**Kick-off: bare frame for a five-inch FPV quadcopter, deadcat type**

A rental firm lends drone-building kits to technical colleges. Trainees assemble, wire and strip the same frame every few weeks, then run it at full throttle on a bench with its body held down. These craft never fly, but they must be laid out like one that does, with the propellers out of the camera's picture. We sell the frame without motors, electronics, camera or battery: 300 a year for five years.

What it must take:
- Four 127 mm propellers on 22xx or 23xx motors: four M3 holes on a 16 mm circle, threads 3.5 mm deep, 15 N of thrust each.
- A 19 mm camera on the user's own inserts, which need 25 mm between side faces. No blade may enter a forward view 150° wide.
- Circuit boards with hole squares of 20, 25, 25.5, 30 and 30.5 mm, under at least 25 mm of clear height. Trainees make wiring mistakes; the frame should not turn them into short circuits.
- A strapped-on battery of 250 g, which presses with 20 N when the craft is jolted.
- A video antenna on a 1/4-36 SMA bulkhead socket, an 18 × 18 × 6 mm receiver, and two receiver aerials in 3 or 4 mm tubes, all clear of the blades.

How it must last:
- The camera housing, antenna mount and aerial supports survive a 50 N push by hand.
- A damaged arm is changed without disturbing the boards, with one size of key.

Limits:
- The bare frame fits a storage tray of 250 × 270 × 55 mm.
- It weighs no more than 200 g, so that the finished craft handles like a flying one.
- It costs us no more than 120 dollars, with tools spread over the five years.

Processes and suppliers are open.

The designer's answer:

Positions are in millimetres from a point on the bench midway between the motors: x across, y toward the tail, z up.

## 1. What a training bench does to a frame

Each motor pulls its arm up with 15 N. The battery presses on the roof with 20 N, and hands push with 50 N on whatever holds the camera and aerials. Screws come out every few weeks, so no thread is cut in sheet: all threads sit in metal standoffs or steel nuts. The motors drive their propellers directly, so the frame has no moving joint.

## 2. Spreading the front motors past the body

The body must run forward between the front propellers to put the camera ahead of them. A square layout with the same 229 mm diagonal would put the motors at 81 each way. Its blades would pass less than 1 mm from the second pair of posts, with no room for aerials.

I put the front motors at x = ±92.5, y = -70.5. Their discs then stay 29 from the middle plane. The rear motors stand at ±88.5, 70.5, which leaves 14 between front and rear blades (141 - 127). The front discs reach y = -134 and the camera cage reaches -152, so the lens can sit ahead of every blade.

## 3. Four loose arms between two plates

A one-piece floor with arms has fewer joints, but one cracked arm would scrap it and bring all the boards out. I use separate arms, gripped between a main plate above and a short clamp plate below.

- Each arm has two M3 screws. The outer one goes down into a nut pressed into the clamp plate. The inner one comes up into a post.
- Left and right roots meet at the middle plane with 0.1 between them, which helps stop an arm from swinging.
- The roots are notched open round the boards' screws. With its two screws out, an arm slides out and the boards stay put.
- The left arm is the right one turned over, so two outlines make all four arms.

## 4. Phenolic plates and glass-epoxy arms

Carbon-epoxy is the usual sheet for frames that fly. It is about eight times stiffer than phenolic laminate (55 against about 7 GPa), but it costs more and conducts. Here the cost limit and the wiring mistakes decide: all plates are phenolic laminate, and the arms are glass-epoxy, which does not conduct either. A frame in these sheets must not be flown. One meant for flight has to be cut from 3K twill carbon-epoxy, plies at 0/90.

The rear arm is the worst case, with its motor 91 from the outer screw. Through that screw's hole, full thrust gives 15 × 91 / (8.9 × 5² / 6) = 37 MPa. A trainee who lifts the craft by that motor with 50 N makes it 123 MPa. An ordinary phenolic grade stands roughly 100 and could crack, and a cracked arm could let its propeller fly at full throttle. Glass-epoxy stands over 300. At about 20 GPa, the arm's end rises about 1.3 mm at full thrust: 15 × 85³ / (3 × 20,000 × 119). I accept that on a bench. An arm 5 thick also suits M3 × 8 motor screws, which enter the motor by 3.

The main plate and clamp plate are 3 thick. The top plate is 2, to save mass high up.

## 5. A box 28 mm high for the boards

Eight bought standoffs, 28 long, join the main plate to the top plate. Between the middle posts the top plate spans 73.5. The jolted battery gives 20 × 73.5 / 4 = 368 N·mm on a net width of 18.6, or 30 MPa, and a sag of about 2. That still leaves 26 over the boards, less the strap where it passes under the roof.

Squares of 25 and 25.5, and of 30 and 30.5, are too close for separate holes, so each pair shares short diagonal slots. The heads of the boards' screws seat under the main plate, and the clamp plate has holes that let them through.

A 3 mm rubber pad carries the battery 1.35 above the roof's screw heads.

## 6. A camera cage held by its own tabs

Two 2 mm side plates stand 25 apart, with tabs in the main plate and top plate. Brackets would add screws and mass. The side plates' shoulders are 0.1 taller than the posts, so the front roof screws pinch the cage. Their rear edges stand 0.1 off the sleeves of the front posts, which back them up if a hard push makes the tabs' slots give. A knurled standoff ties the lower front corners.

## 7. Soft pieces where hands and benches hit

Motor guards, aerial holders and tail mount are TPU, so they bend instead of cracking. Printing needs no tools, but seven pieces a frame make 10,500 in five years, and the push fits depend on 0.1 mm. I choose injection moulding. My estimate for the tools, still to be confirmed, is 33,000 dollars, or about 3 dollars a piece.

- The guards lift the arms 5 off the bench, which keeps the clamp plate's screws clear of it.
- The aerial tubes lean outward and pass about 5 from the front blades. A peg in the top plate stops each from turning toward them.
- The tail mount takes the SMA socket and the receiver. It stands more than 13 clear of the rear blades, less up to 1 at full thrust.

## 8. Wires

Motor wires run along the tops of the arms to the boards. The battery lead passes a notch 20.6 wide at the tail of the top plate. The antenna's lead has a notch in the tail mount, and the aerial leads pass through their holders.

A bare post, crossbar or screw head could join two damaged wires, and a shorted battery can burn. The aerial holders and tail mount cover four posts; PVC sleeves 0.5 thick cover the other four and the crossbar. PVC tape covers the twelve screw heads on top of the main plate and top plate, and a roll of it comes with each frame. At 10 kV a millimetre, even tape 0.13 thick stands 1300 V, against about 25 from a six-cell battery.

## Making

- **Main, clamp and top plates, arms, camera plates:** routed from laminate with small cutters. Inside corners are round, and the tab slots have drilled corners so that square tabs seat. Edges are broken by hand where straps and wires run; the model shows them sharp.
- **Guards, holders, tail mount:** moulded with draft; the guards and the tail mount are cored to thin their walls. The slanted aerial bores are drilled afterwards.
- **Pad:** cut from self-adhesive EPDM sheet.
- **Bought:** eight M3 × 28 standoffs, one M3 × 25 knurled standoff, four press nuts, PVC sleeving cut to length, PVC tape, and M3 button head screws (fourteen × 8, four × 12, four × 16). All screws take a 2 mm key.

## Assembly and service

1. Press the nuts into the clamp plate. Push the four long screws up through it and stand it on their heads.
2. Thread on the arms, then the main plate. Drive the outer screws.
3. Screw on the middle posts, then the end posts with short screws from below.
4. Push the aerial holders and tail mount over their posts, and the sleeves over the other four.
5. Push the last sleeve over the crossbar, join the camera plates to it and set the cage into the main plate.
6. Fit the top plate and its eight screws, the pad and the guards. Screws are set at 0.6 N·m with medium threadlocker. Last, lay tape over the twelve upper screw heads.

To change an arm, take off its motor and guard, peel the tape from its outer screw, then take out its two screws. At the front, the soft aerial tube bends aside for the key. Fresh tape goes on afterwards.

## Check against the brief

- **Propellers and motors:** met; 14 between blades, less up to 1 with the arms bent at full thrust, and screws enter the motors by 2 or 3 of 3.5.
- **15 N thrust:** to be tested. The arm stands at 37 MPa; the plates' ears and the clamped joint need a pull test.
- **Camera:** met; 25 between faces, and the view is clear with the lens ahead of y = -134.
- **Boards:** met at rest; all five squares, and 28 of height against 25, less the strap's thickness under the roof. A jolt takes about 2 more for a moment, so a strap over 1 thick then misses the 25: a thinner one must be specified, or longer posts.
- **Short circuits:** met while the tape is on. The plates and arms do not conduct, soft pieces or sleeves cover the posts and crossbar, and tape covers the screw heads within reach of the wires. A head left bare after a strip-down can still join two wires, so the trainees' instructions must call for fresh tape.
- **Battery, 20 N:** met by calculation, 30 MPa in the top plate of the roughly 100 that phenolic stands.
- **Antenna, receiver, aerials:** met; the nearest is about 5 from a blade.
- **50 N by hand:** to be tested, above all on the camera plates' narrow front limbs. A sideways push bends these across their 2 mm and has to be worked out first; if they are too weak, they must be wider or of glass-epoxy.
- **Arm change:** met; two screws besides the motor's four, boards untouched, and one key if the motor's screws are button heads too.
- **Stripping every few weeks:** not shown; the aluminium threads, pressed nuts and push fits need a cycle test, which must set when they are replaced.
- **Body held down:** not shown; the motors pull with 60 N together, and the model has no hold-down point. The rental firm must say how its bench grips the body.
- **Tray:** met; 220 × 239 × 46.
- **200 g:** to be tested by weighing; estimated at 187 g.
- **120 dollars:** not costed. Phenolic plates, reversible arms and bought standoffs serve it; the glass-epoxy arms add to it. By my estimate the moulding tools alone take 22 (33,000 / 1,500); sheet, routing, moulding, bought parts and labour must be priced before release.

Weak spots, of which I accept all but the first:
- Lifting the craft by a rear motor with 50 N loads the plates' ears as well as the arm, and the ears are phenolic. It must be carried by the body. Trainees will still grab a motor, and an ear cracked that way could let its propeller fly at full throttle, so before release the ears' pull test must go up to 50 N at the motor. If one cracks, the main and clamp plates must be glass-epoxy too. That adds about 14 g (29 cm³, each about 0.5 g heavier) and brings the estimate to about 201 g, so mass must then be saved elsewhere.
- The outer arm screws end only 1 mm above the bench.
- Until the motor screws are in, only its rim holds a guard.
- The tail mount's thickest spots may show sink marks.

design.py (build123d, millimetres) builds the pieces and their assembly, and ends with product, the parts list, where each made piece names the folder of its shop programs. Its other words: bodies: what moves as one, the first standing still; joins: how the copies of a body hold; order: each copy with the way it comes from, and how far; part_of: the larger machine; carries: the load of its use; yearly: how many are made in a year; spec: the ratings, loads, sizes and flows of such a product; drives: what moves each axis; tools: tool points with their payload.

FILE: design.py
"""Five-inch deadcat FPV frame, as it is sold: without motors, boards, camera or battery."""
import math

from build123d import *

# The origin lies on the floor midway between the motors; the nose points to -y. Corners are (x, y, radius).

# Sheets and levels
ARM_T, MAIN_T, CLAMP_T, TOP_T, CHEEK_T, PAD_T = 5, 3, 3, 2, 2, 3
GUARD_FLOOR, POST_L = 5, 28  # the guards keep the clamp plate and its screws off the ground
Z_ARM = GUARD_FLOOR
Z_CLAMP = Z_ARM - CLAMP_T
Z_MAIN = Z_ARM + ARM_T
Z_DECK = Z_MAIN + MAIN_T
Z_TOP = Z_DECK + POST_L
Z_ROOF = Z_TOP + TOP_T

# Holes and fasteners
M3, M3_PITCH, M3_CORE, M3_CLOSE, M3_CLEAR, M2_CLEAR = 3, 0.5, 2.5, 3.1, 3.2, 2.2
HEAD_D, HEAD_H, HEAD_RIM, HEAD_TOP_D, KEY_AF, KEY_DEPTH = 5.7, 1.65, 0.25, 2.6, 2, 1.1  # ISO 7380 M3
SHORT_SCREW, EAR_SCREW, ROOT_SCREW = 8, 12, 16  # lengths
NUT_D, NUT_H, NUT_SHANK_L = 5.6, 1.5, 1.5  # M3 broaching nut for laminates
NUT_SHANK_D = 4.2  # drawn at its hole's size; the knurl is 4.7 across and cuts its way in
SEAT_D, SEAT_DEPTH = 6, 1  # sinks nuts and heads, so that the screws have their full thread

# Arms: motor axis (x, y), angle from sideways, distance from the motor back to the ear's screw
FRONT = (92.5, -70.5, -11, 66)
REAR = (88.5, 70.5, 48.5, 91)
ROOT_W, NECK_W, NECK_AT = 12, 10.8, 8
EAR_L, EAR_R = 6, 3
MOTOR_PCD, MOTOR_BORE = 16, 6.5  # 22xx and 23xx motors: four M3 on a circle of 16
LOBE_R, LOBE_BLEND, TIP_AT, TIP_R = 6.3, 2.2, 17.8, 4.5
BUTT_GAP = 0.05  # each root to the middle plane

# Posts, nose to tail: (x, y) of the right one
POSTS = [(14, -115), (15, -69), (14.5, 4.5), (14.5, 37)]
POST_D, WAIST_D, COLLAR_L, WAIST_RAMP, END_CHAMFER = 6, 5, 5.5, 1.5, 0.3
THREAD_L, PILOT_L = 8, 10
SLEEVING_T = 0.5  # PVC over the crossbar and the four posts that no soft part covers, against short circuits
KNURL_LAND, KNURL_PITCH, KNURL_DEPTH = 1.5, 1, 0.2  # the crossbar's knurl is drawn as a square grid

# Body outline
BODY_X, WAIST_X, BAY_X, TAIL_X, WAIST_R = 18.5, 17.7, 14, 18, 15  # the waist's radius leaves a wall of 1.5 round the stack's screw heads
NOSE_Y, FRONT_BAY = -138.5, (-101.5, -81)
SHOULDER = BODY_X - BAY_X
CROOK_X = 20  # where the rear ear meets the body
ROOT_LOBE = 5  # clamp plate and roots reach so far round the middle posts

# Board seats
STACK_Y, VTX_Y = -31, -91
STACK_M3, BOARD_M2, BOARD_SMALL = (30, 30.5), (25, 25.5), 20  # standard squares of flight controllers and video transmitters
STACK_DIAMOND = 14
STACK_WINDOW = (5.5, 4, 8)  # x, width, length
STACK_PASS_D, BOARD_PASS_D = 6, 4  # M3 and M2 heads pass the clamp plate and seat under the main plate

# Camera cage; side plate corners are (y, height above the main plate, radius)
CAGE_W, BAR_D, BAR_AT = 25, 5, (-144, -2)  # takes a 19 x 19 camera on the buyer's inserts in the windows
TOP_TAB, LOW_TAB, TAB_PLAY, TAB_LEAD_R = (-130, -123.5), (-130, -121), 0.1, 0.5
CAGE_NIP = 0.1  # the shoulders stand so much taller than the posts, so the front screws clamp the cage
CHEEK_FOOT, CHEEK_HEAD = -CAGE_NIP / 2, POST_L + CAGE_NIP / 2
SLOT_RELIEF_D, TAB_RELIEF_D = 1.2, 1.6
CHEEK_BACK = POSTS[0][1] - POST_D / 2 - SLEEVING_T - 0.1
CHEEK_FRONT = [(-139.5, CHEEK_FOOT, 1), (-141.2, -5.8, 3), (-146.6, -5.8, 3), (-152.7, 14.3, 3), (-137, CHEEK_HEAD, 0)]
CHEEK_NOTCH = [(CHEEK_BACK, 24, 1), (-123.3, 19.5, 2), (-123.3, 10, 2), (CHEEK_BACK, 5, 1)]
CHEEK_WINDOW = [(-138.5, 24, 2), (-126.8, 24, 1.5), (-129.7, 6, 2), (-146.5, 6, 2), (-148.7, 12.8, 2)]

# Main plate: right half from the nose, and its slots (x, from y, to y, width)
MAIN_NOSE = [(5, -130.3, 4), (7.5, -137.3, 1), (BODY_X, NOSE_Y, 1.5)]
MAIN_TAIL = [(BAY_X, 14, 4), (BAY_X, 29.5, 2), (TAIL_X, 33.5, 2), (TAIL_X, 41, 3), (10, 41, 2), (10, 32.5, 2.5)]
MAIN_SLOTS = [(0, -127, -114, 5), (4.5, -110.5, -80.5, 5), (3.5, 14, 26, 3), (9, 13, 28, 3)]

# Top plate: right half from the nose, and its openings
DECK_X, RIB_X, SLOT_X = 15, 1.7, 7.4
TOP_NOSE = [(7.5, -121.7, 2), (10, -124.2, 2), (10, NOSE_Y, 1.5), (BODY_X, NOSE_Y, 1.5)]
TOP_WAIST = [(BODY_X, -57, 2), (DECK_X, -53.5, 2), (DECK_X, -10, 2), (TAIL_X, -7, 2)]
TOP_TAIL = [(TAIL_X, 7.5, 2), (DECK_X, 10.5, 2), (DECK_X, 29, 2), (TAIL_X, 32, 2), (TAIL_X, 42.3, 2), (10.3, 42.3, 2), (10.3, 32.3, 1.5)]
NOSE_SLOT = [(0, -110.7, 1), (3.3, -107.5, 1), (3.3, -78.7, 1), (0, -75.5, 1)]
TIE_SLOT = (10, -99, -83.3, 2)
LONG_SLOT = [(RIB_X, -59.5, 1), (SLOT_X, -54.5, 1), (SLOT_X, -7.3, 1), (RIB_X, -12, 1)]
SHORT_SLOT = [(RIB_X, 1.5, 1), (SLOT_X, 6, 1), (SLOT_X, 29.5, 1), (RIB_X, 24.5, 1)]

# Battery pad
PAD_FRONT = [(7, -70.8, 3), (14, -75.5, 0.8), (16, -74, 0.8), (16, -70, 0), (BODY_X, -66, 0)]
PAD_STEP, PAD_END, PAD_NOTCH_D, PAD_BLEND = 1.5, 23.5, 7.4, 1.5

# Arm roots under the main plate; corners are (x, distance from the stack's centre, radius)
ROOT_HORN, ROOT_LEAD_R = (16, 10.5, 0.8), 2  # the horns bound the gap in the waist
FRONT_ROOT = [(20.7, 19.1, 3), (BUTT_GAP, 17.5, 1)]  # open round the stack's screw, so the arm slides out past it
REAR_ROOT = [(18.6, 15, 3), (13.5, 29.5, 2.1), (BUTT_GAP, 16.5, 1)]  # likewise, and round the 25.5 board's screw

# Soft parts, in TPU: they push on by hand, grip what they carry and fold away in a crash
LEAD_IN = 0.4
DRAFT, TAPER = 1, 0.2  # degrees, and millimetres over a wall of the tail mount

# Motor guards
GUARD_WALL, GUARD_RIM, GUARD_CHAMFER, GUARD_BLEND = 1.9, 4.4, 0.8, 1.2
GUARD_GRIP = 0.3  # a side: the soft rim is stretched so far over the pad
GUARD_SOLE, GUARD_BOSS_D = 2, 9  # the foot is cored out under the pad
# Each motor takes four M3 x 8. Two opposite heads pass the guard and clamp the motor to the bare arm; the other two, set lightly
# with threadlocker, hold the guard by a web. None can enter the motor by more than 3, of the 3.5 that a 2207 allows.
GUARD_SEAT_D, GUARD_WEB = 6.2, 1
GUARD_RAMP = (-5, -9)  # the rim runs down to the floor between these

# Aerial holders and tail mount
SLEEVE_D, SLEEVE_BORE = 8.5, POST_D - 0.1  # a sleeve is pushed over the post's collars with about 30 N
AERIAL_MOUTH, AERIAL_SWEEP, AERIAL_RISE = (10.3, 13, POST_L + TOP_T), 25, 45  # 5 clear of the 127 propeller's blades, which sweep up to z = 37
AERIAL_D, DRILL_POINT = 6, 118
AERIAL_STEPS = [(3.7, 8), (2.8, 15), (2, 22)]  # bore, depth: it grips a 4 or a 3 aerial tube, each on a shoulder, and passes the lead
AERIAL_RIB, AERIAL_RIB_T, AERIAL_BLEND = [(0, 5, 0), (3, 5, 0), (13.9, 19, 6), (14, POST_L, 0), (0, POST_L, 0)], 4, 0.6
AERIAL_KEY_Y, AERIAL_KEY_D = 9, 3  # a peg in the top plate, under the pad, keeps the tube from turning into the propeller
TAIL_L, TAIL_BASE, TAIL_END_H, TAIL_END_R, TAIL_FLAT, TAIL_WALL, TAIL_ROOF = 36.5, 3.6, 11, 1.5, 4, 1.6, 2.5
TAIL_PLAN = [(15, 0, 0), (11.6, 20, 20), (11.3, TAIL_L, 1.5)]
TAIL_FRONT, TAIL_ROOM_X, TAIL_BULKHEAD, TAIL_FLOOR = 5, 9.8, 16, 5.9
TAIL_NOTCH = [(4.6, 7), (1.8, 17.5)]
TAIL_RAMP, TAIL_RAMP_W, TAIL_LEAD_SLOT = (20.5, 28), 14.6, (2.6, 2)  # ramp: height at its head, y of its foot
TAIL_HOLLOW = (12.8, 24.8)  # under the ramp: height at its mouth, y of its end
TAIL_RIB = (6, 3, 1.8)  # root width, tip width, depth
RECEIVER_W, RECEIVER_GRIP = 18, 0.4  # an 18 x 18 x 6 satellite receiver lies on the ramp, pinched so far by a lip on each side
TAIL_LIP = (24, 26, 28.5)  # y of its front, of its crest's end and of its run-out
TAIL_TIE = (1.6, 3)  # slots beside the ramp take a 2.5 cable tie round a smaller receiver
SMA_D, SMA_Y, SMA_TIE_X, SMA_TIE = 6.5, 11.5, 6.3, (2.4, 1.4)  # SMA bulkhead socket, 1/4-36


def outline(corners):
    """A face through corners (x, y, radius)."""
    with BuildSketch() as face:
        with BuildLine():
            FilletPolyline([c[:2] for c in corners], radius=[c[2] for c in corners], close=True)
        make_face()
    return face.sketch


def flipped(corners):
    return [(-c[0], *c[1:]) for c in reversed(corners)]


def whole(half):
    """The right half's corners, then the left half's."""
    return half + flipped([c for c in half if c[0]])


def both(points):
    return [(side * x, y) for x, y in points for side in (1, -1)]


def square(pitch, y):
    return both([(pitch / 2, y - pitch / 2), (pitch / 2, y + pitch / 2)])


def on_arm(arm, along, across=0):
    """A point measured from the ear's screw, outward and toward the tail."""
    x, y, angle, reach = arm
    c, s = math.cos(math.radians(angle)), math.sin(math.radians(angle))
    return x + (along - reach) * c - across * s, y + (along - reach) * s + across * c


def edge_at(arm, across, x):
    """Where an edge of the arm's root crosses x."""
    x0, y0 = on_arm(arm, 0, across)
    return x, y0 + (x - x0) * math.tan(math.radians(arm[2]))


def arm_place(arm):
    return Location((*arm[:2], 0), (0, 0, arm[2]))


def ears():
    """The right edge that main plate and clamp plate share: front ear, waist, rear ear."""
    w = ROOT_W / 2
    return [(*edge_at(FRONT, -w, BODY_X), 2), (*on_arm(FRONT, EAR_L, -w), EAR_R), (*on_arm(FRONT, EAR_L, w), EAR_R),
            (*edge_at(FRONT, w, WAIST_X), WAIST_R), (*edge_at(REAR, -w, WAIST_X), WAIST_R),
            (*on_arm(REAR, EAR_L, -w), EAR_R), (*on_arm(REAR, EAR_L, w), EAR_R), (*edge_at(REAR, w, CROOK_X), 2)]


def front_bay():
    """The narrow stretch between the first two posts, in main plate and top plate."""
    start, end = FRONT_BAY
    return [(BODY_X, start - SHOULDER, 2), (BAY_X, start, 2), (BAY_X, end, 2), (BODY_X, end + SHOULDER, 2)]


def long_slots(slots):
    with BuildSketch() as cut:
        for x, start, end, width in slots:
            with Locations(*{(x, (start + end) / 2), (-x, (start + end) / 2)}):
                SlotOverall(end - start, width, rotation=90)
    return cut.sketch


def board_slots(pitches, y, width):
    """Four short diagonal slots that serve two near-equal squares."""
    with BuildSketch() as cut:
        with Locations((0, y)):
            with PolarLocations(sum(pitches) / 2 / math.sqrt(2), 4, start_angle=45):
                SlotCenterToCenter((pitches[1] - pitches[0]) / math.sqrt(2), width)
    return cut.sketch


def tab_slots(tab):
    with BuildSketch() as cut:
        with Locations(*both([((CAGE_W + CHEEK_T) / 2, sum(tab) / 2)])):
            Rectangle(CHEEK_T + TAB_PLAY, tab[1] - tab[0] + TAB_PLAY)
    return cut.sketch


def slot_reliefs(tab):
    """Drilled in the corners of a tab's slot, so that a square tab seats."""
    inset = (SLOT_RELIEF_D - TAB_PLAY) / 2 - 0.1
    sides = ((CAGE_W - TAB_PLAY) / 2, (CAGE_W + TAB_PLAY) / 2 + CHEEK_T)
    return both([(x, y) for x in sides for y in (tab[0] + inset, tab[1] - inset)])


EAR_HOLES = both([on_arm(FRONT, 0), on_arm(REAR, 0)])
POST_HOLES = both(POSTS)
ROOT_HOLES, END_HOLES = both(POSTS[1:3]), both(POSTS[::3])
WIDE_Y = STACK_Y + sum(BOARD_M2) / 4  # the 25 and 25.5 squares start at the waist's middle
SMALL_HOLES = square(BOARD_SMALL, STACK_Y) + [(0, STACK_Y - STACK_DIAMOND), (0, STACK_Y + STACK_DIAMOND)]
STACK_PASSES, BOARD_PASSES = square(sum(STACK_M3) / 2, STACK_Y), square(sum(BOARD_M2) / 2, WIDE_Y)
TAB_RELIEFS = [(y, CHEEK_HEAD) for y in TOP_TAB] + [(y, CHEEK_FOOT) for y in LOW_TAB]
KEY_HOLES = both([(POSTS[1][0], POSTS[1][1] + AERIAL_KEY_Y)])


def clamp_outline():
    (front_x, front_y), (_, rear_y) = POSTS[1:3]
    return outline(whole([(front_x + ROOT_LOBE, front_y - ROOT_LOBE, 4.5), *ears(), (TAIL_X, rear_y + ROOT_LOBE, 4)]))


def motor_pad(grow=0, blend=LOBE_BLEND):
    """Four lobes round the motor's screws and a bumper tip, which points to +x."""
    with BuildSketch() as pad:
        with PolarLocations(MOTOR_PCD / 2, 4, start_angle=45):
            Circle(LOBE_R + grow)
        Circle(LOBE_R)
        tip = TIP_AT + grow * math.sqrt(2)
        add(outline([(0, 0, 0), (tip / 2, -tip / 2, 0), (tip, 0, TIP_R + grow), (tip / 2, tip / 2, 0)]))
        fillet(pad.vertices().sort_by(Axis.X)[:-2], blend)
    return pad.sketch


def arm_body(where, post, edge, way):
    """An arm about its motor's axis, the root toward -x. edge: the root's inner corners; way: -1 for the front one, 1 for the rear one."""
    to_arm, reach = arm_place(where).inverse(), where[3]
    far = 2 * reach
    corners = [(far, ROOT_HORN[1], 0), ROOT_HORN, *edge, (BUTT_GAP, far, 0), (far, far, 0)]
    with BuildSketch() as root:  # a knock closes the gap to the other side's root
        add(clamp_outline())
        add(outline([(x, STACK_Y + way * y, r) for x, y, r in corners]), mode=Mode.INTERSECT)
        fillet(root.vertices().group_by(Axis.X)[0].sort_by(Axis.Y)[0 if way < 0 else -1], ROOT_LEAD_R)
    with BuildPart() as piece:
        with BuildSketch() as plan:
            add(to_arm * root.sketch)
            Polygon((-reach, -ROOT_W / 2), (EAR_L - reach, -ROOT_W / 2), (-NECK_AT, -NECK_W / 2),
                    (-NECK_AT, NECK_W / 2), (EAR_L - reach, ROOT_W / 2), (-reach, ROOT_W / 2), align=None)
            add(motor_pad())
            fillet([v for v in plan.vertices() if -NECK_AT - LOBE_R < v.X < -NECK_AT and abs(v.Y) < ROOT_W / 2], LOBE_BLEND)
        extrude(amount=ARM_T)
        Hole(MOTOR_BORE / 2)
        with PolarLocations(MOTOR_PCD / 2, 4, start_angle=45):
            Hole(M3_CLEAR / 2)
        with Locations((-reach, 0), to_arm * Pos(*post)):
            Hole(M3_CLOSE / 2)
    return piece.part


def make_front_arm():
    return arm_body(FRONT, POSTS[1], FRONT_ROOT, -1)


def make_rear_arm():
    return arm_body(REAR, POSTS[2], REAR_ROOT, 1)


def make_main_plate():
    """Lies on the arms and carries the posts, the boards and the cage."""
    x, width, length = STACK_WINDOW
    with BuildPart() as plate:
        extrude(outline(whole(MAIN_NOSE + front_bay() + ears() + MAIN_TAIL)), MAIN_T)
        for cut in (long_slots([*MAIN_SLOTS, (x, STACK_Y - length / 2, STACK_Y + length / 2, width)]), tab_slots(LOW_TAB),
                    board_slots(STACK_M3, STACK_Y, M3_CLEAR), board_slots(BOARD_M2, WIDE_Y, M2_CLEAR), board_slots(BOARD_M2, VTX_Y, M2_CLEAR)):
            extrude(cut, MAIN_T, mode=Mode.SUBTRACT)
        with Locations(*POST_HOLES, *EAR_HOLES):
            Hole(M3_CLEAR / 2)
        with Locations(*SMALL_HOLES, *square(BOARD_SMALL, VTX_Y)):
            Hole(M2_CLEAR / 2)
        with Locations(*slot_reliefs(LOW_TAB)):
            Hole(SLOT_RELIEF_D / 2)
    return plate.part


def make_clamp_plate():
    """Lies under the arm roots, and lets the heads of the boards' screws through."""
    with BuildPart() as plate:
        extrude(clamp_outline(), CLAMP_T)
        for points, d in ((EAR_HOLES, NUT_SHANK_D), (ROOT_HOLES, M3_CLEAR), (STACK_PASSES, STACK_PASS_D), (BOARD_PASSES + SMALL_HOLES, BOARD_PASS_D)):
            with Locations(*points):
                Hole(d / 2)
        with BuildSketch():
            with Locations(*EAR_HOLES, *ROOT_HOLES):
                Circle(SEAT_D / 2)
        extrude(amount=SEAT_DEPTH, mode=Mode.SUBTRACT)
    return plate.part


def make_top_plate():
    """Closes the box and carries the battery; the notch at its tail passes the battery lead."""
    with BuildPart() as plate:
        extrude(outline(whole(TOP_NOSE + front_bay() + TOP_WAIST + TOP_TAIL)), TOP_T)
        with BuildSketch():
            for corners in (whole(NOSE_SLOT), LONG_SLOT, flipped(LONG_SLOT), SHORT_SLOT, flipped(SHORT_SLOT)):
                add(outline(corners))
            add(long_slots([TIE_SLOT]))
            add(tab_slots(TOP_TAB))
        extrude(amount=TOP_T, mode=Mode.SUBTRACT)
        with Locations(*POST_HOLES, *KEY_HOLES):
            Hole(M3_CLEAR / 2)
        with Locations(*slot_reliefs(TOP_TAB)):
            Hole(SLOT_RELIEF_D / 2)
    return plate.part


def cheek_outline():
    tab = lambda ends, root, tip: [(ends[0], root, 0), (ends[0], tip, TAB_LEAD_R), (ends[1], tip, TAB_LEAD_R), (ends[1], root, 0)]
    top = [*tab(TOP_TAB, CHEEK_HEAD, POST_L + TOP_T), (CHEEK_BACK, CHEEK_HEAD, 0)]
    low = [(CHEEK_BACK, CHEEK_FOOT, 0), *tab(LOW_TAB[::-1], CHEEK_FOOT, -MAIN_T)]
    return outline(CHEEK_FRONT + top + CHEEK_NOTCH + low)


def make_camera_plate():
    """Lies flat: x runs toward the tail, y up from the main plate."""
    with BuildPart() as plate:
        with BuildSketch():
            add(cheek_outline())
            add(outline(CHEEK_WINDOW), mode=Mode.SUBTRACT)
        extrude(amount=CHEEK_T)
        with Locations(BAR_AT):
            Hole(M3_CLEAR / 2)
        with Locations(*TAB_RELIEFS):  # the shoulders seat flat
            Hole(TAB_RELIEF_D / 2)
    return plate.part


def make_battery_pad():
    """Follows the top plate; its rear slots are open toward the tail."""
    mouth_in, mouth_out = SHORT_SLOT[:2]
    tail = [(TAIL_X, PAD_STEP, 0), (DECK_X, PAD_STEP, 0), (DECK_X, PAD_END, 1), (SLOT_X, PAD_END, 1), mouth_out, mouth_in, (RIB_X, PAD_END, 1)]
    with BuildPart() as pad:
        with BuildSketch() as plan:
            add(outline(whole(PAD_FRONT + TOP_WAIST + tail)))
            for corners in (LONG_SLOT, flipped(LONG_SLOT)):
                add(outline(corners), mode=Mode.SUBTRACT)
            with Locations(*ROOT_HOLES):
                Circle(PAD_NOTCH_D / 2, mode=Mode.SUBTRACT)
            fillet([plan.vertices().sort_by_distance(p)[0] for p in both([(BODY_X, POSTS[1][1] + PAD_NOTCH_D / 2)])], PAD_BLEND)
        extrude(amount=PAD_T)
    return pad.part


def tapped_rod(side, length):
    """A standoff along z with an M3 hole in each end. side: (radius, z) of its outside."""
    point = M3_CORE / 2 / math.tan(math.radians(59))
    hole = [(0, PILOT_L + point), (M3_CORE / 2, PILOT_L), (M3_CORE / 2, THREAD_L), (M3 / 2, THREAD_L), (M3 / 2, 0)]
    with BuildPart() as rod:
        with BuildSketch(Plane.XZ):
            Polygon(*hole, *side, *[(r, length - z) for r, z in reversed(hole + side)], align=None)
        revolve(axis=Axis.Z)
    return rod.part


def make_post():
    r = POST_D / 2
    return tapped_rod([(r - END_CHAMFER, 0), (r, END_CHAMFER), (r, COLLAR_L), (WAIST_D / 2, COLLAR_L + WAIST_RAMP)], POST_L)


def make_crossbar():
    """Knurled between its ends."""
    r = BAR_D / 2
    groove = [(r, -KNURL_DEPTH), (r - KNURL_DEPTH, 0), (r, KNURL_DEPTH)]
    rings = [(x, KNURL_LAND + (k + 0.5) * KNURL_PITCH + z) for k in range(int((CAGE_W / 2 - KNURL_LAND) / KNURL_PITCH)) for x, z in groove]
    with BuildPart() as bar:
        add(tapped_rod([(r - END_CHAMFER, 0), (r, END_CHAMFER), *rings], CAGE_W))
        with BuildSketch(Plane.XY.offset(KNURL_LAND)):
            with PolarLocations(r + KNURL_DEPTH / 4, round(math.pi * BAR_D / KNURL_PITCH)):
                RegularPolygon(KNURL_DEPTH, 4)
        extrude(amount=CAGE_W - 2 * KNURL_LAND, mode=Mode.SUBTRACT)
    return bar.part


def sleeving(bore, length):
    """A length of PVC tube, drawn at the size of the standoff that it grips."""
    with BuildPart() as tube:
        Cylinder(bore / 2 + SLEEVING_T, length, align=(Align.CENTER, Align.CENTER, Align.MIN))
        Hole(bore / 2)
    return tube.part


def make_post_sleeve():
    return sleeving(POST_D, POST_L)


def make_bar_sleeve():
    return sleeving(BAR_D, CAGE_W)


def guard_seats():
    """The ways of the motor's screws through a guard: two end under a web, and two run through to the arm."""
    r, slope = GUARD_SEAT_D / 2, math.tan(math.radians(DRAFT))
    web = GUARD_FLOOR - GUARD_WEB
    through = [(r + GUARD_FLOOR * slope, 0), (r, GUARD_FLOOR)]
    stepped = [(r + web * slope, 0), (r, web), (M3_CLEAR / 2, web), (M3_CLEAR / 2, GUARD_FLOOR)]
    with BuildPart() as seats:
        for profile, start in ((through, 45), (stepped, 135)):
            with BuildSketch(Plane.XZ):
                Polygon((0, 0), *profile, (0, GUARD_FLOOR), align=None)
            seat = revolve(axis=Axis.Z, mode=Mode.PRIVATE)
            with PolarLocations(MOTOR_PCD / 2, 2, start_angle=start):
                add(seat)
    return seats.part


def make_motor_guard():
    """A foot under the motor pad, with a rim round its outer lobes. The pad lies on four bosses."""
    top = GUARD_FLOOR + GUARD_RIM
    with BuildPart() as seat:
        extrude(Pos(0, 0, top) * motor_pad(-GUARD_GRIP, LOBE_BLEND + GUARD_GRIP), GUARD_SOLE - top)
        draft(seat.faces() - seat.faces().filter_by(Plane.XY), Plane.XY.offset(top), -DRAFT / 2)
    with BuildPart() as guard:
        extrude(motor_pad(GUARD_WALL, GUARD_BLEND), top)
        draft(guard.faces() - guard.faces().filter_by(Plane.XY), Plane.XY, DRAFT)
        chamfer(guard.faces().sort_by(Axis.Z)[-1].edges(), GUARD_CHAMFER)
        add(seat.part, mode=Mode.SUBTRACT)
        with BuildSketch(Plane.XY.offset(GUARD_SOLE)):
            with PolarLocations(MOTOR_PCD / 2, 4, start_angle=45):
                Circle(GUARD_BOSS_D / 2)
        extrude(amount=GUARD_FLOOR - GUARD_SOLE, taper=DRAFT)
        with BuildSketch(Plane.XZ):
            Polygon((GUARD_RAMP[0], top), (-TIP_AT, top), (-TIP_AT, GUARD_FLOOR), (GUARD_RAMP[1], GUARD_FLOOR), align=None)
        extrude(amount=TIP_AT, both=True, mode=Mode.SUBTRACT)
        add(guard_seats(), mode=Mode.SUBTRACT)
    return guard.part


def sleeve_bore():
    """The way of a post through a sleeve, with a lead-in at the foot. It grips, so it has no draft."""
    r = SLEEVE_BORE / 2
    with BuildPart() as bore:
        with BuildSketch(Plane.XZ):
            Polygon((0, 0), (r + LEAD_IN, 0), (r, LEAD_IN), (r, POST_L), (0, POST_L), align=None)
        revolve(axis=Axis.Z)
    return bore.part


def aerial_mouth():
    """Square to the right holder's tube, at the middle of its mouth; z points outward."""
    swing, rise = math.radians(AERIAL_SWEEP), math.radians(AERIAL_RISE)
    return Plane(AERIAL_MOUTH, z_dir=(math.cos(swing) * math.cos(rise), math.sin(swing) * math.cos(rise), math.sin(rise)))


def aerial_bore():
    """The drilled steps of the tube, about the z axis of its mouth."""
    point = lambda d: d / 2 / math.tan(math.radians(DRILL_POINT / 2))
    with BuildPart() as bore:
        for d, depth in AERIAL_STEPS:
            with BuildSketch(Plane.XZ):
                Polygon((0, -depth - point(d)), (d / 2, -depth), (d / 2, AERIAL_D), (0, AERIAL_D), align=None)
            revolve(axis=Axis.Z)
    return bore.part


def aerial_blank():
    """The right holder as moulded: a sleeve on the second post, with a rib that carries the slanted tube and the peg."""
    mouth, lean = aerial_mouth(), POST_L * math.tan(math.radians(DRAFT / 2))
    with BuildPart() as holder:
        with BuildSketch(Plane.XZ):
            Polygon(*whole([(AERIAL_RIB_T / 2 - lean, 0), (AERIAL_RIB_T / 2, POST_L)]), align=None)
        extrude(amount=POST_L, both=True)
        extrude(Plane.YZ * outline(AERIAL_RIB), AERIAL_RIB_T, both=True, mode=Mode.INTERSECT)
        with BuildSketch(mouth.offset(AERIAL_D)):
            Circle(AERIAL_D / 2)
        tube = extrude(amount=-POST_L, mode=Mode.PRIVATE)
        add(tube.split(Plane.XY.offset(AERIAL_MOUTH[2]), Keep.BOTTOM).split(Plane.YZ, Keep.TOP))
        fillet([e for face in holder.faces() for wire in face.inner_wires() for e in wire.edges()], AERIAL_BLEND)
        Cone(SLEEVE_D / 2 - lean / 2, SLEEVE_D / 2 + lean / 2, POST_L, align=(Align.CENTER, Align.CENTER, Align.MIN))
        with Locations((0, AERIAL_KEY_Y, POST_L)):
            Cylinder(AERIAL_KEY_D / 2, TOP_T, align=(Align.CENTER, Align.CENTER, Align.MIN))
        chamfer(holder.edges().filter_by(GeomType.CIRCLE).group_by(Axis.Z)[-1], LEAD_IN)
        add(sleeve_bore(), mode=Mode.SUBTRACT)
    return holder.part


def make_right_aerial_holder():
    with BuildPart() as holder:
        add(aerial_blank())
        add(aerial_mouth() * aerial_bore(), mode=Mode.SUBTRACT)
    return holder.part


def make_left_aerial_holder():
    with BuildPart() as holder:
        add(make_right_aerial_holder())
        mirror(about=Plane.YZ, mode=Mode.REPLACE)
    return holder.part


TAIL_SLOPE = math.atan2(POST_L - TAIL_END_H, TAIL_L - TAIL_FLAT)
POCKET_FRONT, POCKET_BACK = TAIL_BULKHEAD + TAIL_WALL, TAIL_L - TAIL_WALL
TAIL_SLEEVES = both([(POSTS[3][0], 0)])


def tail_deck(y):
    return POST_L - (y - TAIL_FLAT) * math.tan(TAIL_SLOPE)


def tail_room():
    """Open to the front: room for the battery lead and the socket's nut, and the hollow under the ramp"""
    ceiling = lambda y: tail_deck(y) - TAIL_ROOF / math.cos(TAIL_SLOPE)
    mouth_x, notch_y = POSTS[3][0] - SLEEVE_D / 2, TAIL_NOTCH[0][1]
    with BuildPart() as room:
        with BuildSketch(Plane.YZ):
            Polygon((0, 0), (notch_y, 0), (notch_y, TAIL_FLOOR - TAPER), (TAIL_BULKHEAD, TAIL_FLOOR), (TAIL_BULKHEAD, ceiling(TAIL_BULKHEAD)),
                    (TAIL_FRONT, ceiling(TAIL_FRONT)), (TAIL_FRONT, POST_L), (0, POST_L), align=None)
        extrude(amount=mouth_x, both=True)
        with BuildSketch():
            Polygon(*whole([(mouth_x, 0), (TAIL_ROOM_X, TAIL_BULKHEAD)]), align=None)
        extrude(amount=POST_L, mode=Mode.INTERSECT)
        with BuildSketch():  # the notch for the antenna's lead
            Polygon(*whole(TAIL_NOTCH), align=None)
        extrude(amount=TAIL_FLOOR + TAPER)
        for y, inset, height in ((TAIL_BULKHEAD, 0, TAIL_HOLLOW[0]), (TAIL_HOLLOW[1], TAPER, TAIL_WALL)):
            with BuildSketch(Plane((0, y, TAIL_FLOOR + inset), x_dir=(1, 0, 0), z_dir=(0, -1, 0))):
                Rectangle(TAIL_RAMP_W - 2 * (TAIL_WALL + inset), height, align=(Align.CENTER, Align.MIN))
        loft()
    return room.part


def tail_pocket():
    """Open to the top: the receiver's pocket with its ramp, lips, rib and slots, and the socket's hole with its tie slots."""
    root_w, tip_w, depth = TAIL_RIB
    wall_x, lip_x = TAIL_ROOM_X - TAPER, RECEIVER_W / 2 - RECEIVER_GRIP
    front, crest, run_out = TAIL_LIP
    below_deck = tail_deck(SMA_Y) - 2 * TAIL_ROOF
    with BuildPart() as pocket:
        with BuildSketch(Plane.XY.offset(TAIL_FLOOR)):
            Polygon(*whole([(wall_x, POCKET_FRONT), (wall_x, front), (lip_x, front), (lip_x, crest), (wall_x, run_out),
                            (wall_x, POCKET_BACK), (root_w / 2, POCKET_BACK), (tip_w / 2, POCKET_BACK - depth)]), align=None)
        extrude(amount=POST_L - TAIL_FLOOR, taper=-DRAFT / 2)
        for z, inset, end in ((TAIL_FLOOR, 0, TAIL_RAMP[1]), (TAIL_RAMP[0], TAPER, POCKET_FRONT)):  # the ramp
            with BuildSketch(Plane.XY.offset(z)):
                Rectangle(TAIL_RAMP_W - 2 * inset, end, align=(Align.CENTER, Align.MIN))
        loft(mode=Mode.SUBTRACT)
        with BuildSketch(Plane.XY.offset(TAIL_FLOOR)):
            with Locations(*both([((wall_x + TAIL_RAMP_W / 2) / 2, POCKET_FRONT + LEAD_IN)])):
                Rectangle(*TAIL_TIE, align=(Align.CENTER, Align.MIN))
        extrude(amount=TAIL_BASE - TAIL_FLOOR, taper=DRAFT)
        with BuildSketch(Plane.XY.offset(TAIL_RAMP[0])):
            with Locations((0, POCKET_FRONT)):
                Rectangle(*TAIL_LEAD_SLOT, align=(Align.CENTER, Align.MIN))
        extrude(amount=(TAIL_FLOOR - TAIL_RAMP[0]) / 2, taper=DRAFT)
        with BuildSketch(Plane.XY.offset(below_deck)):
            with Locations((0, SMA_Y)):
                Circle(SMA_D / 2)
            with Locations(*both([(SMA_TIE_X, SMA_Y)])):
                Rectangle(*SMA_TIE)
        extrude(amount=POST_L - below_deck, taper=-DRAFT / 2)
    return pocket.part


def make_tail_mount():
    """About the middle of the last pair of posts: a sloping deck for the antenna socket, and a pocket behind it."""
    rise = TAIL_L * math.tan(math.radians(DRAFT / 2))
    side = [(0, TAIL_BASE, 0), (TAIL_L, TAIL_BASE + rise, TAIL_END_R), (TAIL_L, TAIL_END_H, TAIL_END_R), (TAIL_FLAT, POST_L, 0), (0, POST_L, 0)]
    with BuildPart() as mount:
        extrude(outline(whole(TAIL_PLAN)), POST_L)
        extrude(Plane.YZ * outline(side), TAIL_X, both=True, mode=Mode.INTERSECT)
        add(tail_room(), mode=Mode.SUBTRACT)
        add(tail_pocket(), mode=Mode.SUBTRACT)
        with Locations(*TAIL_SLEEVES):
            Cylinder(SLEEVE_D / 2, POST_L, align=(Align.CENTER, Align.CENTER, Align.MIN))
            add(sleeve_bore(), mode=Mode.SUBTRACT)
    return mount.part


def button_screw(length):
    """ISO 7380 M3."""
    with BuildPart() as screw:
        with BuildSketch(Plane.XZ):
            with BuildLine():
                Polyline((HEAD_TOP_D / 2, HEAD_H), (0, HEAD_H), (0, -length), (M3_CORE / 2, -length), (M3 / 2, (M3 - M3_CORE) / 2 - length),
                         (M3 / 2, 0), (HEAD_D / 2, 0), (HEAD_D / 2, HEAD_RIM))
                RadiusArc((HEAD_D / 2, HEAD_RIM), (HEAD_TOP_D / 2, HEAD_H), -M3)
            make_face()
        revolve(axis=Axis.Z)
        with BuildSketch(Plane.XY.offset(HEAD_H)):
            RegularPolygon(KEY_AF / 2, 6, major_radius=False)
        extrude(amount=-KEY_DEPTH, mode=Mode.SUBTRACT)
    return screw.part


def make_short_screw():
    return button_screw(SHORT_SCREW)


def make_ear_screw():
    return button_screw(EAR_SCREW)


def make_root_screw():
    return button_screw(ROOT_SCREW)


def make_press_nut():
    with BuildPart() as nut:
        Cylinder(NUT_D / 2, NUT_H, align=(Align.CENTER, Align.CENTER, Align.MIN))
        Cylinder(NUT_SHANK_D / 2, NUT_SHANK_L, align=(Align.CENTER, Align.CENTER, Align.MAX))
        Hole(M3 / 2)
    return nut.part


if __name__ == "__main__":
    front_arm, rear_arm, guard, post, cheek = make_front_arm(), make_rear_arm(), make_motor_guard(), make_post(), make_camera_plate()
    short_screw, ear_screw, root_screw, nut = make_short_screw(), make_ear_screw(), make_root_screw(), make_press_nut()
    post_sleeve = make_post_sleeve()
    turned_over, upside_down = Location((0, 0, Z_MAIN), (0, 180, 0)), (180, 0, 0)
    motors = [Location((side * x, y, 0), (0, 0, 90 - side * (90 - angle))) for x, y, angle, _ in (FRONT, REAR) for side in (1, -1)]
    across = lambda x, y=0, z=0: Plane((x, y, Z_DECK + z), x_dir=(0, 1, 0), z_dir=(1, 0, 0)).location
    assembly = Compound(children=[
        Location((0, 0, Z_MAIN)) * make_main_plate(),  # Main plate-1
        Location((0, 0, Z_CLAMP)) * make_clamp_plate(),  # Clamp plate-1
        Location((0, 0, Z_TOP)) * make_top_plate(),  # Top plate-1
        *[side * arm_place(FRONT) * front_arm for side in (Pos(0, 0, Z_ARM), turned_over)],  # Front arm
        *[side * arm_place(REAR) * rear_arm for side in (Pos(0, 0, Z_ARM), turned_over)],  # Rear arm
        *[Location((x, y, Z_DECK)) * post for x, y in POST_HOLES],  # Post
        *[across(x) * cheek for x in (CAGE_W / 2, -CAGE_W / 2 - CHEEK_T)],  # Camera plate
        across(-CAGE_W / 2, *BAR_AT) * make_crossbar(),  # Crossbar-1
        Location((0, 0, Z_ROOF)) * make_battery_pad(),  # Battery pad-1
        *[place * guard for place in motors],  # Motor guard
        Location((*POSTS[1], Z_DECK)) * make_right_aerial_holder(),  # Right aerial holder-1
        Location((-POSTS[1][0], POSTS[1][1], Z_DECK)) * make_left_aerial_holder(),  # Left aerial holder-1
        Location((0, POSTS[3][1], Z_DECK)) * make_tail_mount(),  # Tail mount-1
        *[Location((x, y, Z_DECK)) * post_sleeve for x, y in both(POSTS[::2])],  # Post sleeve
        across(-CAGE_W / 2, *BAR_AT) * make_bar_sleeve(),  # Bar sleeve-1
        *[Location((x, y, Z_ROOF)) * short_screw for x, y in POST_HOLES],  # Short screw
        *[Location((x, y, Z_MAIN), upside_down) * short_screw for x, y in END_HOLES],  # Short screw
        *[Location((side * (CAGE_W / 2 + CHEEK_T), BAR_AT[0], Z_DECK + BAR_AT[1]), (0, side * 90, 0)) * short_screw for side in (1, -1)],  # Short screw
        *[Location((x, y, Z_DECK)) * ear_screw for x, y in EAR_HOLES],  # Ear screw
        *[Location((x, y, Z_CLAMP + SEAT_DEPTH), upside_down) * root_screw for x, y in ROOT_HOLES],  # Root screw
        *[Location((x, y, Z_CLAMP + SEAT_DEPTH), upside_down) * nut for x, y in EAR_HOLES],  # Press nut
    ])


def copies(name, *numbers):
    return [f"{name}-{n}" for n in numbers]


def tapped_ends(length):
    return [{"male": False, "d": M3, "pitch": M3_PITCH, "from": [0, 0, z], "to": [0, 0, abs(z - THREAD_L)]} for z in (0, length)]


SHEET = "3K twill T300 carbon-epoxy, plies at 0/90"  # only for a frame meant for flight: E 55 GPa, 600 MPa; the arms' shanks and the plates' length lie along the warp
CARBON = {"material": "phenolic laminate", "finish": "#2b2c2b plastic"}
GLASS = {"material": "glass-epoxy laminate", "finish": "#2b2c2b plastic"}  # for the arms: over 300 MPa, and it does not conduct
PVC = {"material": "PVC", "finish": "#1e1e20 plastic"}
SOFT = {"material": "TPU", "finish": "#1e1e20 plastic"}
ALLOY = {"material": "aluminium 6061-T6", "finish": "#161618 anodised"}
UP, DOWN = [0, 0, 1], [0, 0, -1]
ARMS = copies("Front arm", 1, 2) + copies("Rear arm", 1, 2)
THRUST_N, BATTERY_KG, BATTERY_N = 15, 0.25, 20  # a 2207 motor at full throttle; the pack, and its weight at 8 g
HAND_N = 50  # on what stands out

product = {
    "name": "Five-inch deadcat FPV frame",
    "yearly": 300,
    "pieces": {
        "Main plate": {"folder": "main_plate", **CARBON},
        "Clamp plate": {"folder": "clamp_plate", **CARBON},
        "Top plate": {"folder": "top_plate", **CARBON},
        "Front arm": {"folder": "front_arm", **GLASS},
        "Rear arm": {"folder": "rear_arm", **GLASS},
        "Camera plate": {"folder": "camera_plate", **CARBON},
        "Post": {"bought": f"aluminium standoff M3 x {POST_L}, female-female, waisted, outside {POST_D}", **ALLOY, "grams": 1.4, "threads": tapped_ends(POST_L)},
        "Crossbar": {"bought": f"aluminium standoff M3 x {CAGE_W}, female-female, knurled, outside {BAR_D}", **ALLOY, "grams": 0.9, "threads": tapped_ends(CAGE_W)},
        "Battery pad": {"folder": "battery_pad", "material": "rubber EPDM", "finish": "black rubber"},
        "Motor guard": {"folder": "motor_guard", **SOFT},
        "Right aerial holder": {"folder": "right_aerial_holder", **SOFT},
        "Left aerial holder": {"folder": "left_aerial_holder", **SOFT},
        "Tail mount": {"folder": "tail_mount", **SOFT},
        "Post sleeve": {"bought": f"PVC insulating sleeving, bore {POST_D}, wall {SLEEVING_T}, cut to {POST_L}", **PVC, "grams": 0.4},
        "Bar sleeve": {"bought": f"PVC insulating sleeving, bore {BAR_D}, wall {SLEEVING_T}, cut to {CAGE_W}", **PVC, "grams": 0.3},
        # All screws are class 10.9, set with medium threadlocker at 0.6 N m; the locker is no piece, nor is the tape over the upper heads
        "Short screw": {"bought": f"ISO7380 M3x{SHORT_SCREW}", "finish": "blackened steel"},
        "Ear screw": {"bought": f"ISO7380 M3x{EAR_SCREW}", "finish": "blackened steel"},
        "Root screw": {"bought": f"ISO7380 M3x{ROOT_SCREW}", "finish": "blackened steel"},
        "Press nut": {"bought": "broaching press nut M3, knurled shank, for a 4.2 hole in laminate", "material": "steel", "finish": "zinc steel", "grams": 0.3,
                      "threads": [{"male": False, "d": M3, "pitch": M3_PITCH, "from": [0, 0, NUT_H], "to": [0, 0, -NUT_SHANK_L]}]},
    },
    "bodies": {"frame": []},
    "part_of": "five-inch FPV quadcopter",
    "drives": [],  # sold bare: motors, boards and cables are the buyer's
    "joins": [
        *[[nut, "Clamp plate-1", "press"] for nut in copies("Press nut", 1, 2, 3, 4)],
        *[[guard, arm, "press"] for guard, arm in zip(copies("Motor guard", 1, 2, 3, 4), ARMS)],
        ["Right aerial holder-1", "Post-3", "press"], ["Left aerial holder-1", "Post-4", "press"],
        ["Tail mount-1", "Post-7", "press"], ["Tail mount-1", "Post-8", "press"],
        *[[sleeve, post, "press"] for sleeve, post in zip(copies("Post sleeve", 1, 2, 3, 4), copies("Post", 1, 2, 5, 6))],
        ["Bar sleeve-1", "Crossbar-1", "press"],
        ["Battery pad-1", "Top plate-1", "glue"],  # its own adhesive back
    ],
    "order": [
        {"put": ["Clamp plate-1"]},
        {"put": copies("Press nut", 1, 2, 3, 4), "from": DOWN, "travel": 10},
        {"put": copies("Root screw", 1, 2, 3, 4), "from": DOWN, "travel": 25},  # the plate then stands on their heads, and they pilot arms and main plate
        *[{"put": [arm], "from": UP, "travel": 20} for arm in ARMS],
        {"put": ["Main plate-1"], "from": UP, "travel": 20},
        {"put": copies("Ear screw", 1, 2, 3, 4), "from": UP, "travel": 20},  # later, the soft aerial tubes bend aside for a key
        {"put": copies("Post", 3, 4, 5, 6), "from": UP, "travel": 15},
        *[step for post, screw in zip(copies("Post", 1, 2, 7, 8), copies("Short screw", 9, 10, 11, 12))
          for step in ({"put": [post], "from": UP, "travel": 15}, {"put": [screw], "from": DOWN, "travel": 20})],
        {"put": ["Right aerial holder-1", "Left aerial holder-1", "Tail mount-1"], "from": UP, "travel": 35},
        {"put": copies("Post sleeve", 1, 2, 3, 4), "from": UP, "travel": 35},
        {"group": "cage", "steps": [
            {"put": ["Crossbar-1"]},
            {"put": ["Bar sleeve-1"], "from": [1, 0, 0], "travel": 30},
            {"put": ["Camera plate-1"], "from": [1, 0, 0], "travel": 10},
            {"put": ["Short screw-13"], "from": [1, 0, 0], "travel": 15},
            {"put": ["Camera plate-2"], "from": [-1, 0, 0], "travel": 10},
            {"put": ["Short screw-14"], "from": [-1, 0, 0], "travel": 15}]},
        {"put": ["@cage"], "from": UP, "travel": 40},
        {"put": ["Top plate-1"], "from": UP, "travel": 15},
        {"put": copies("Short screw", *range(1, 9)), "from": UP, "travel": 15},
        {"put": ["Battery pad-1"], "from": UP, "travel": 10},
        {"put": copies("Motor guard", 1, 2, 3, 4), "from": DOWN, "travel": 15},
    ],
    "tools": [{"on": "Battery pad-1", "at": [0, STACK_Y, Z_ROOF + PAD_T], "payload_kg": BATTERY_KG}],
    "carries": [{"on": ["Battery pad-1"], "newtons": BATTERY_N}],
    "spec": {
        "size": [219, 238, 46],
        "grams": 187,
        "mates": [["Main plate-1", f"holes {pitch}"] for pitch in (BOARD_SMALL, *BOARD_M2, *STACK_M3)] + [[arm, f"PCD {MOTOR_PCD}"] for arm in ARMS],
        "loads": [
            *[{"on": arm, "newtons": THRUST_N, "way": UP, "at": [side * x, y, Z_MAIN]}
              for arm, (x, y, _, _), side in zip(ARMS, (FRONT, FRONT, REAR, REAR), (1, -1, 1, -1))],
            {"on": "Camera plate-1", "newtons": HAND_N, "way": [0, 1, 0], "at": [(CAGE_W + CHEEK_T) / 2, CHEEK_FRONT[3][0], Z_DECK + CHEEK_FRONT[3][1]]},
            {"on": "Tail mount-1", "newtons": HAND_N, "way": DOWN, "at": [0, POSTS[3][1] + TAIL_L, Z_DECK + TAIL_END_H]},
            {"on": "Right aerial holder-1", "newtons": HAND_N, "way": DOWN, "at": Vector(*POSTS[1], Z_DECK) + Vector(AERIAL_MOUTH)},
        ],
    },
}
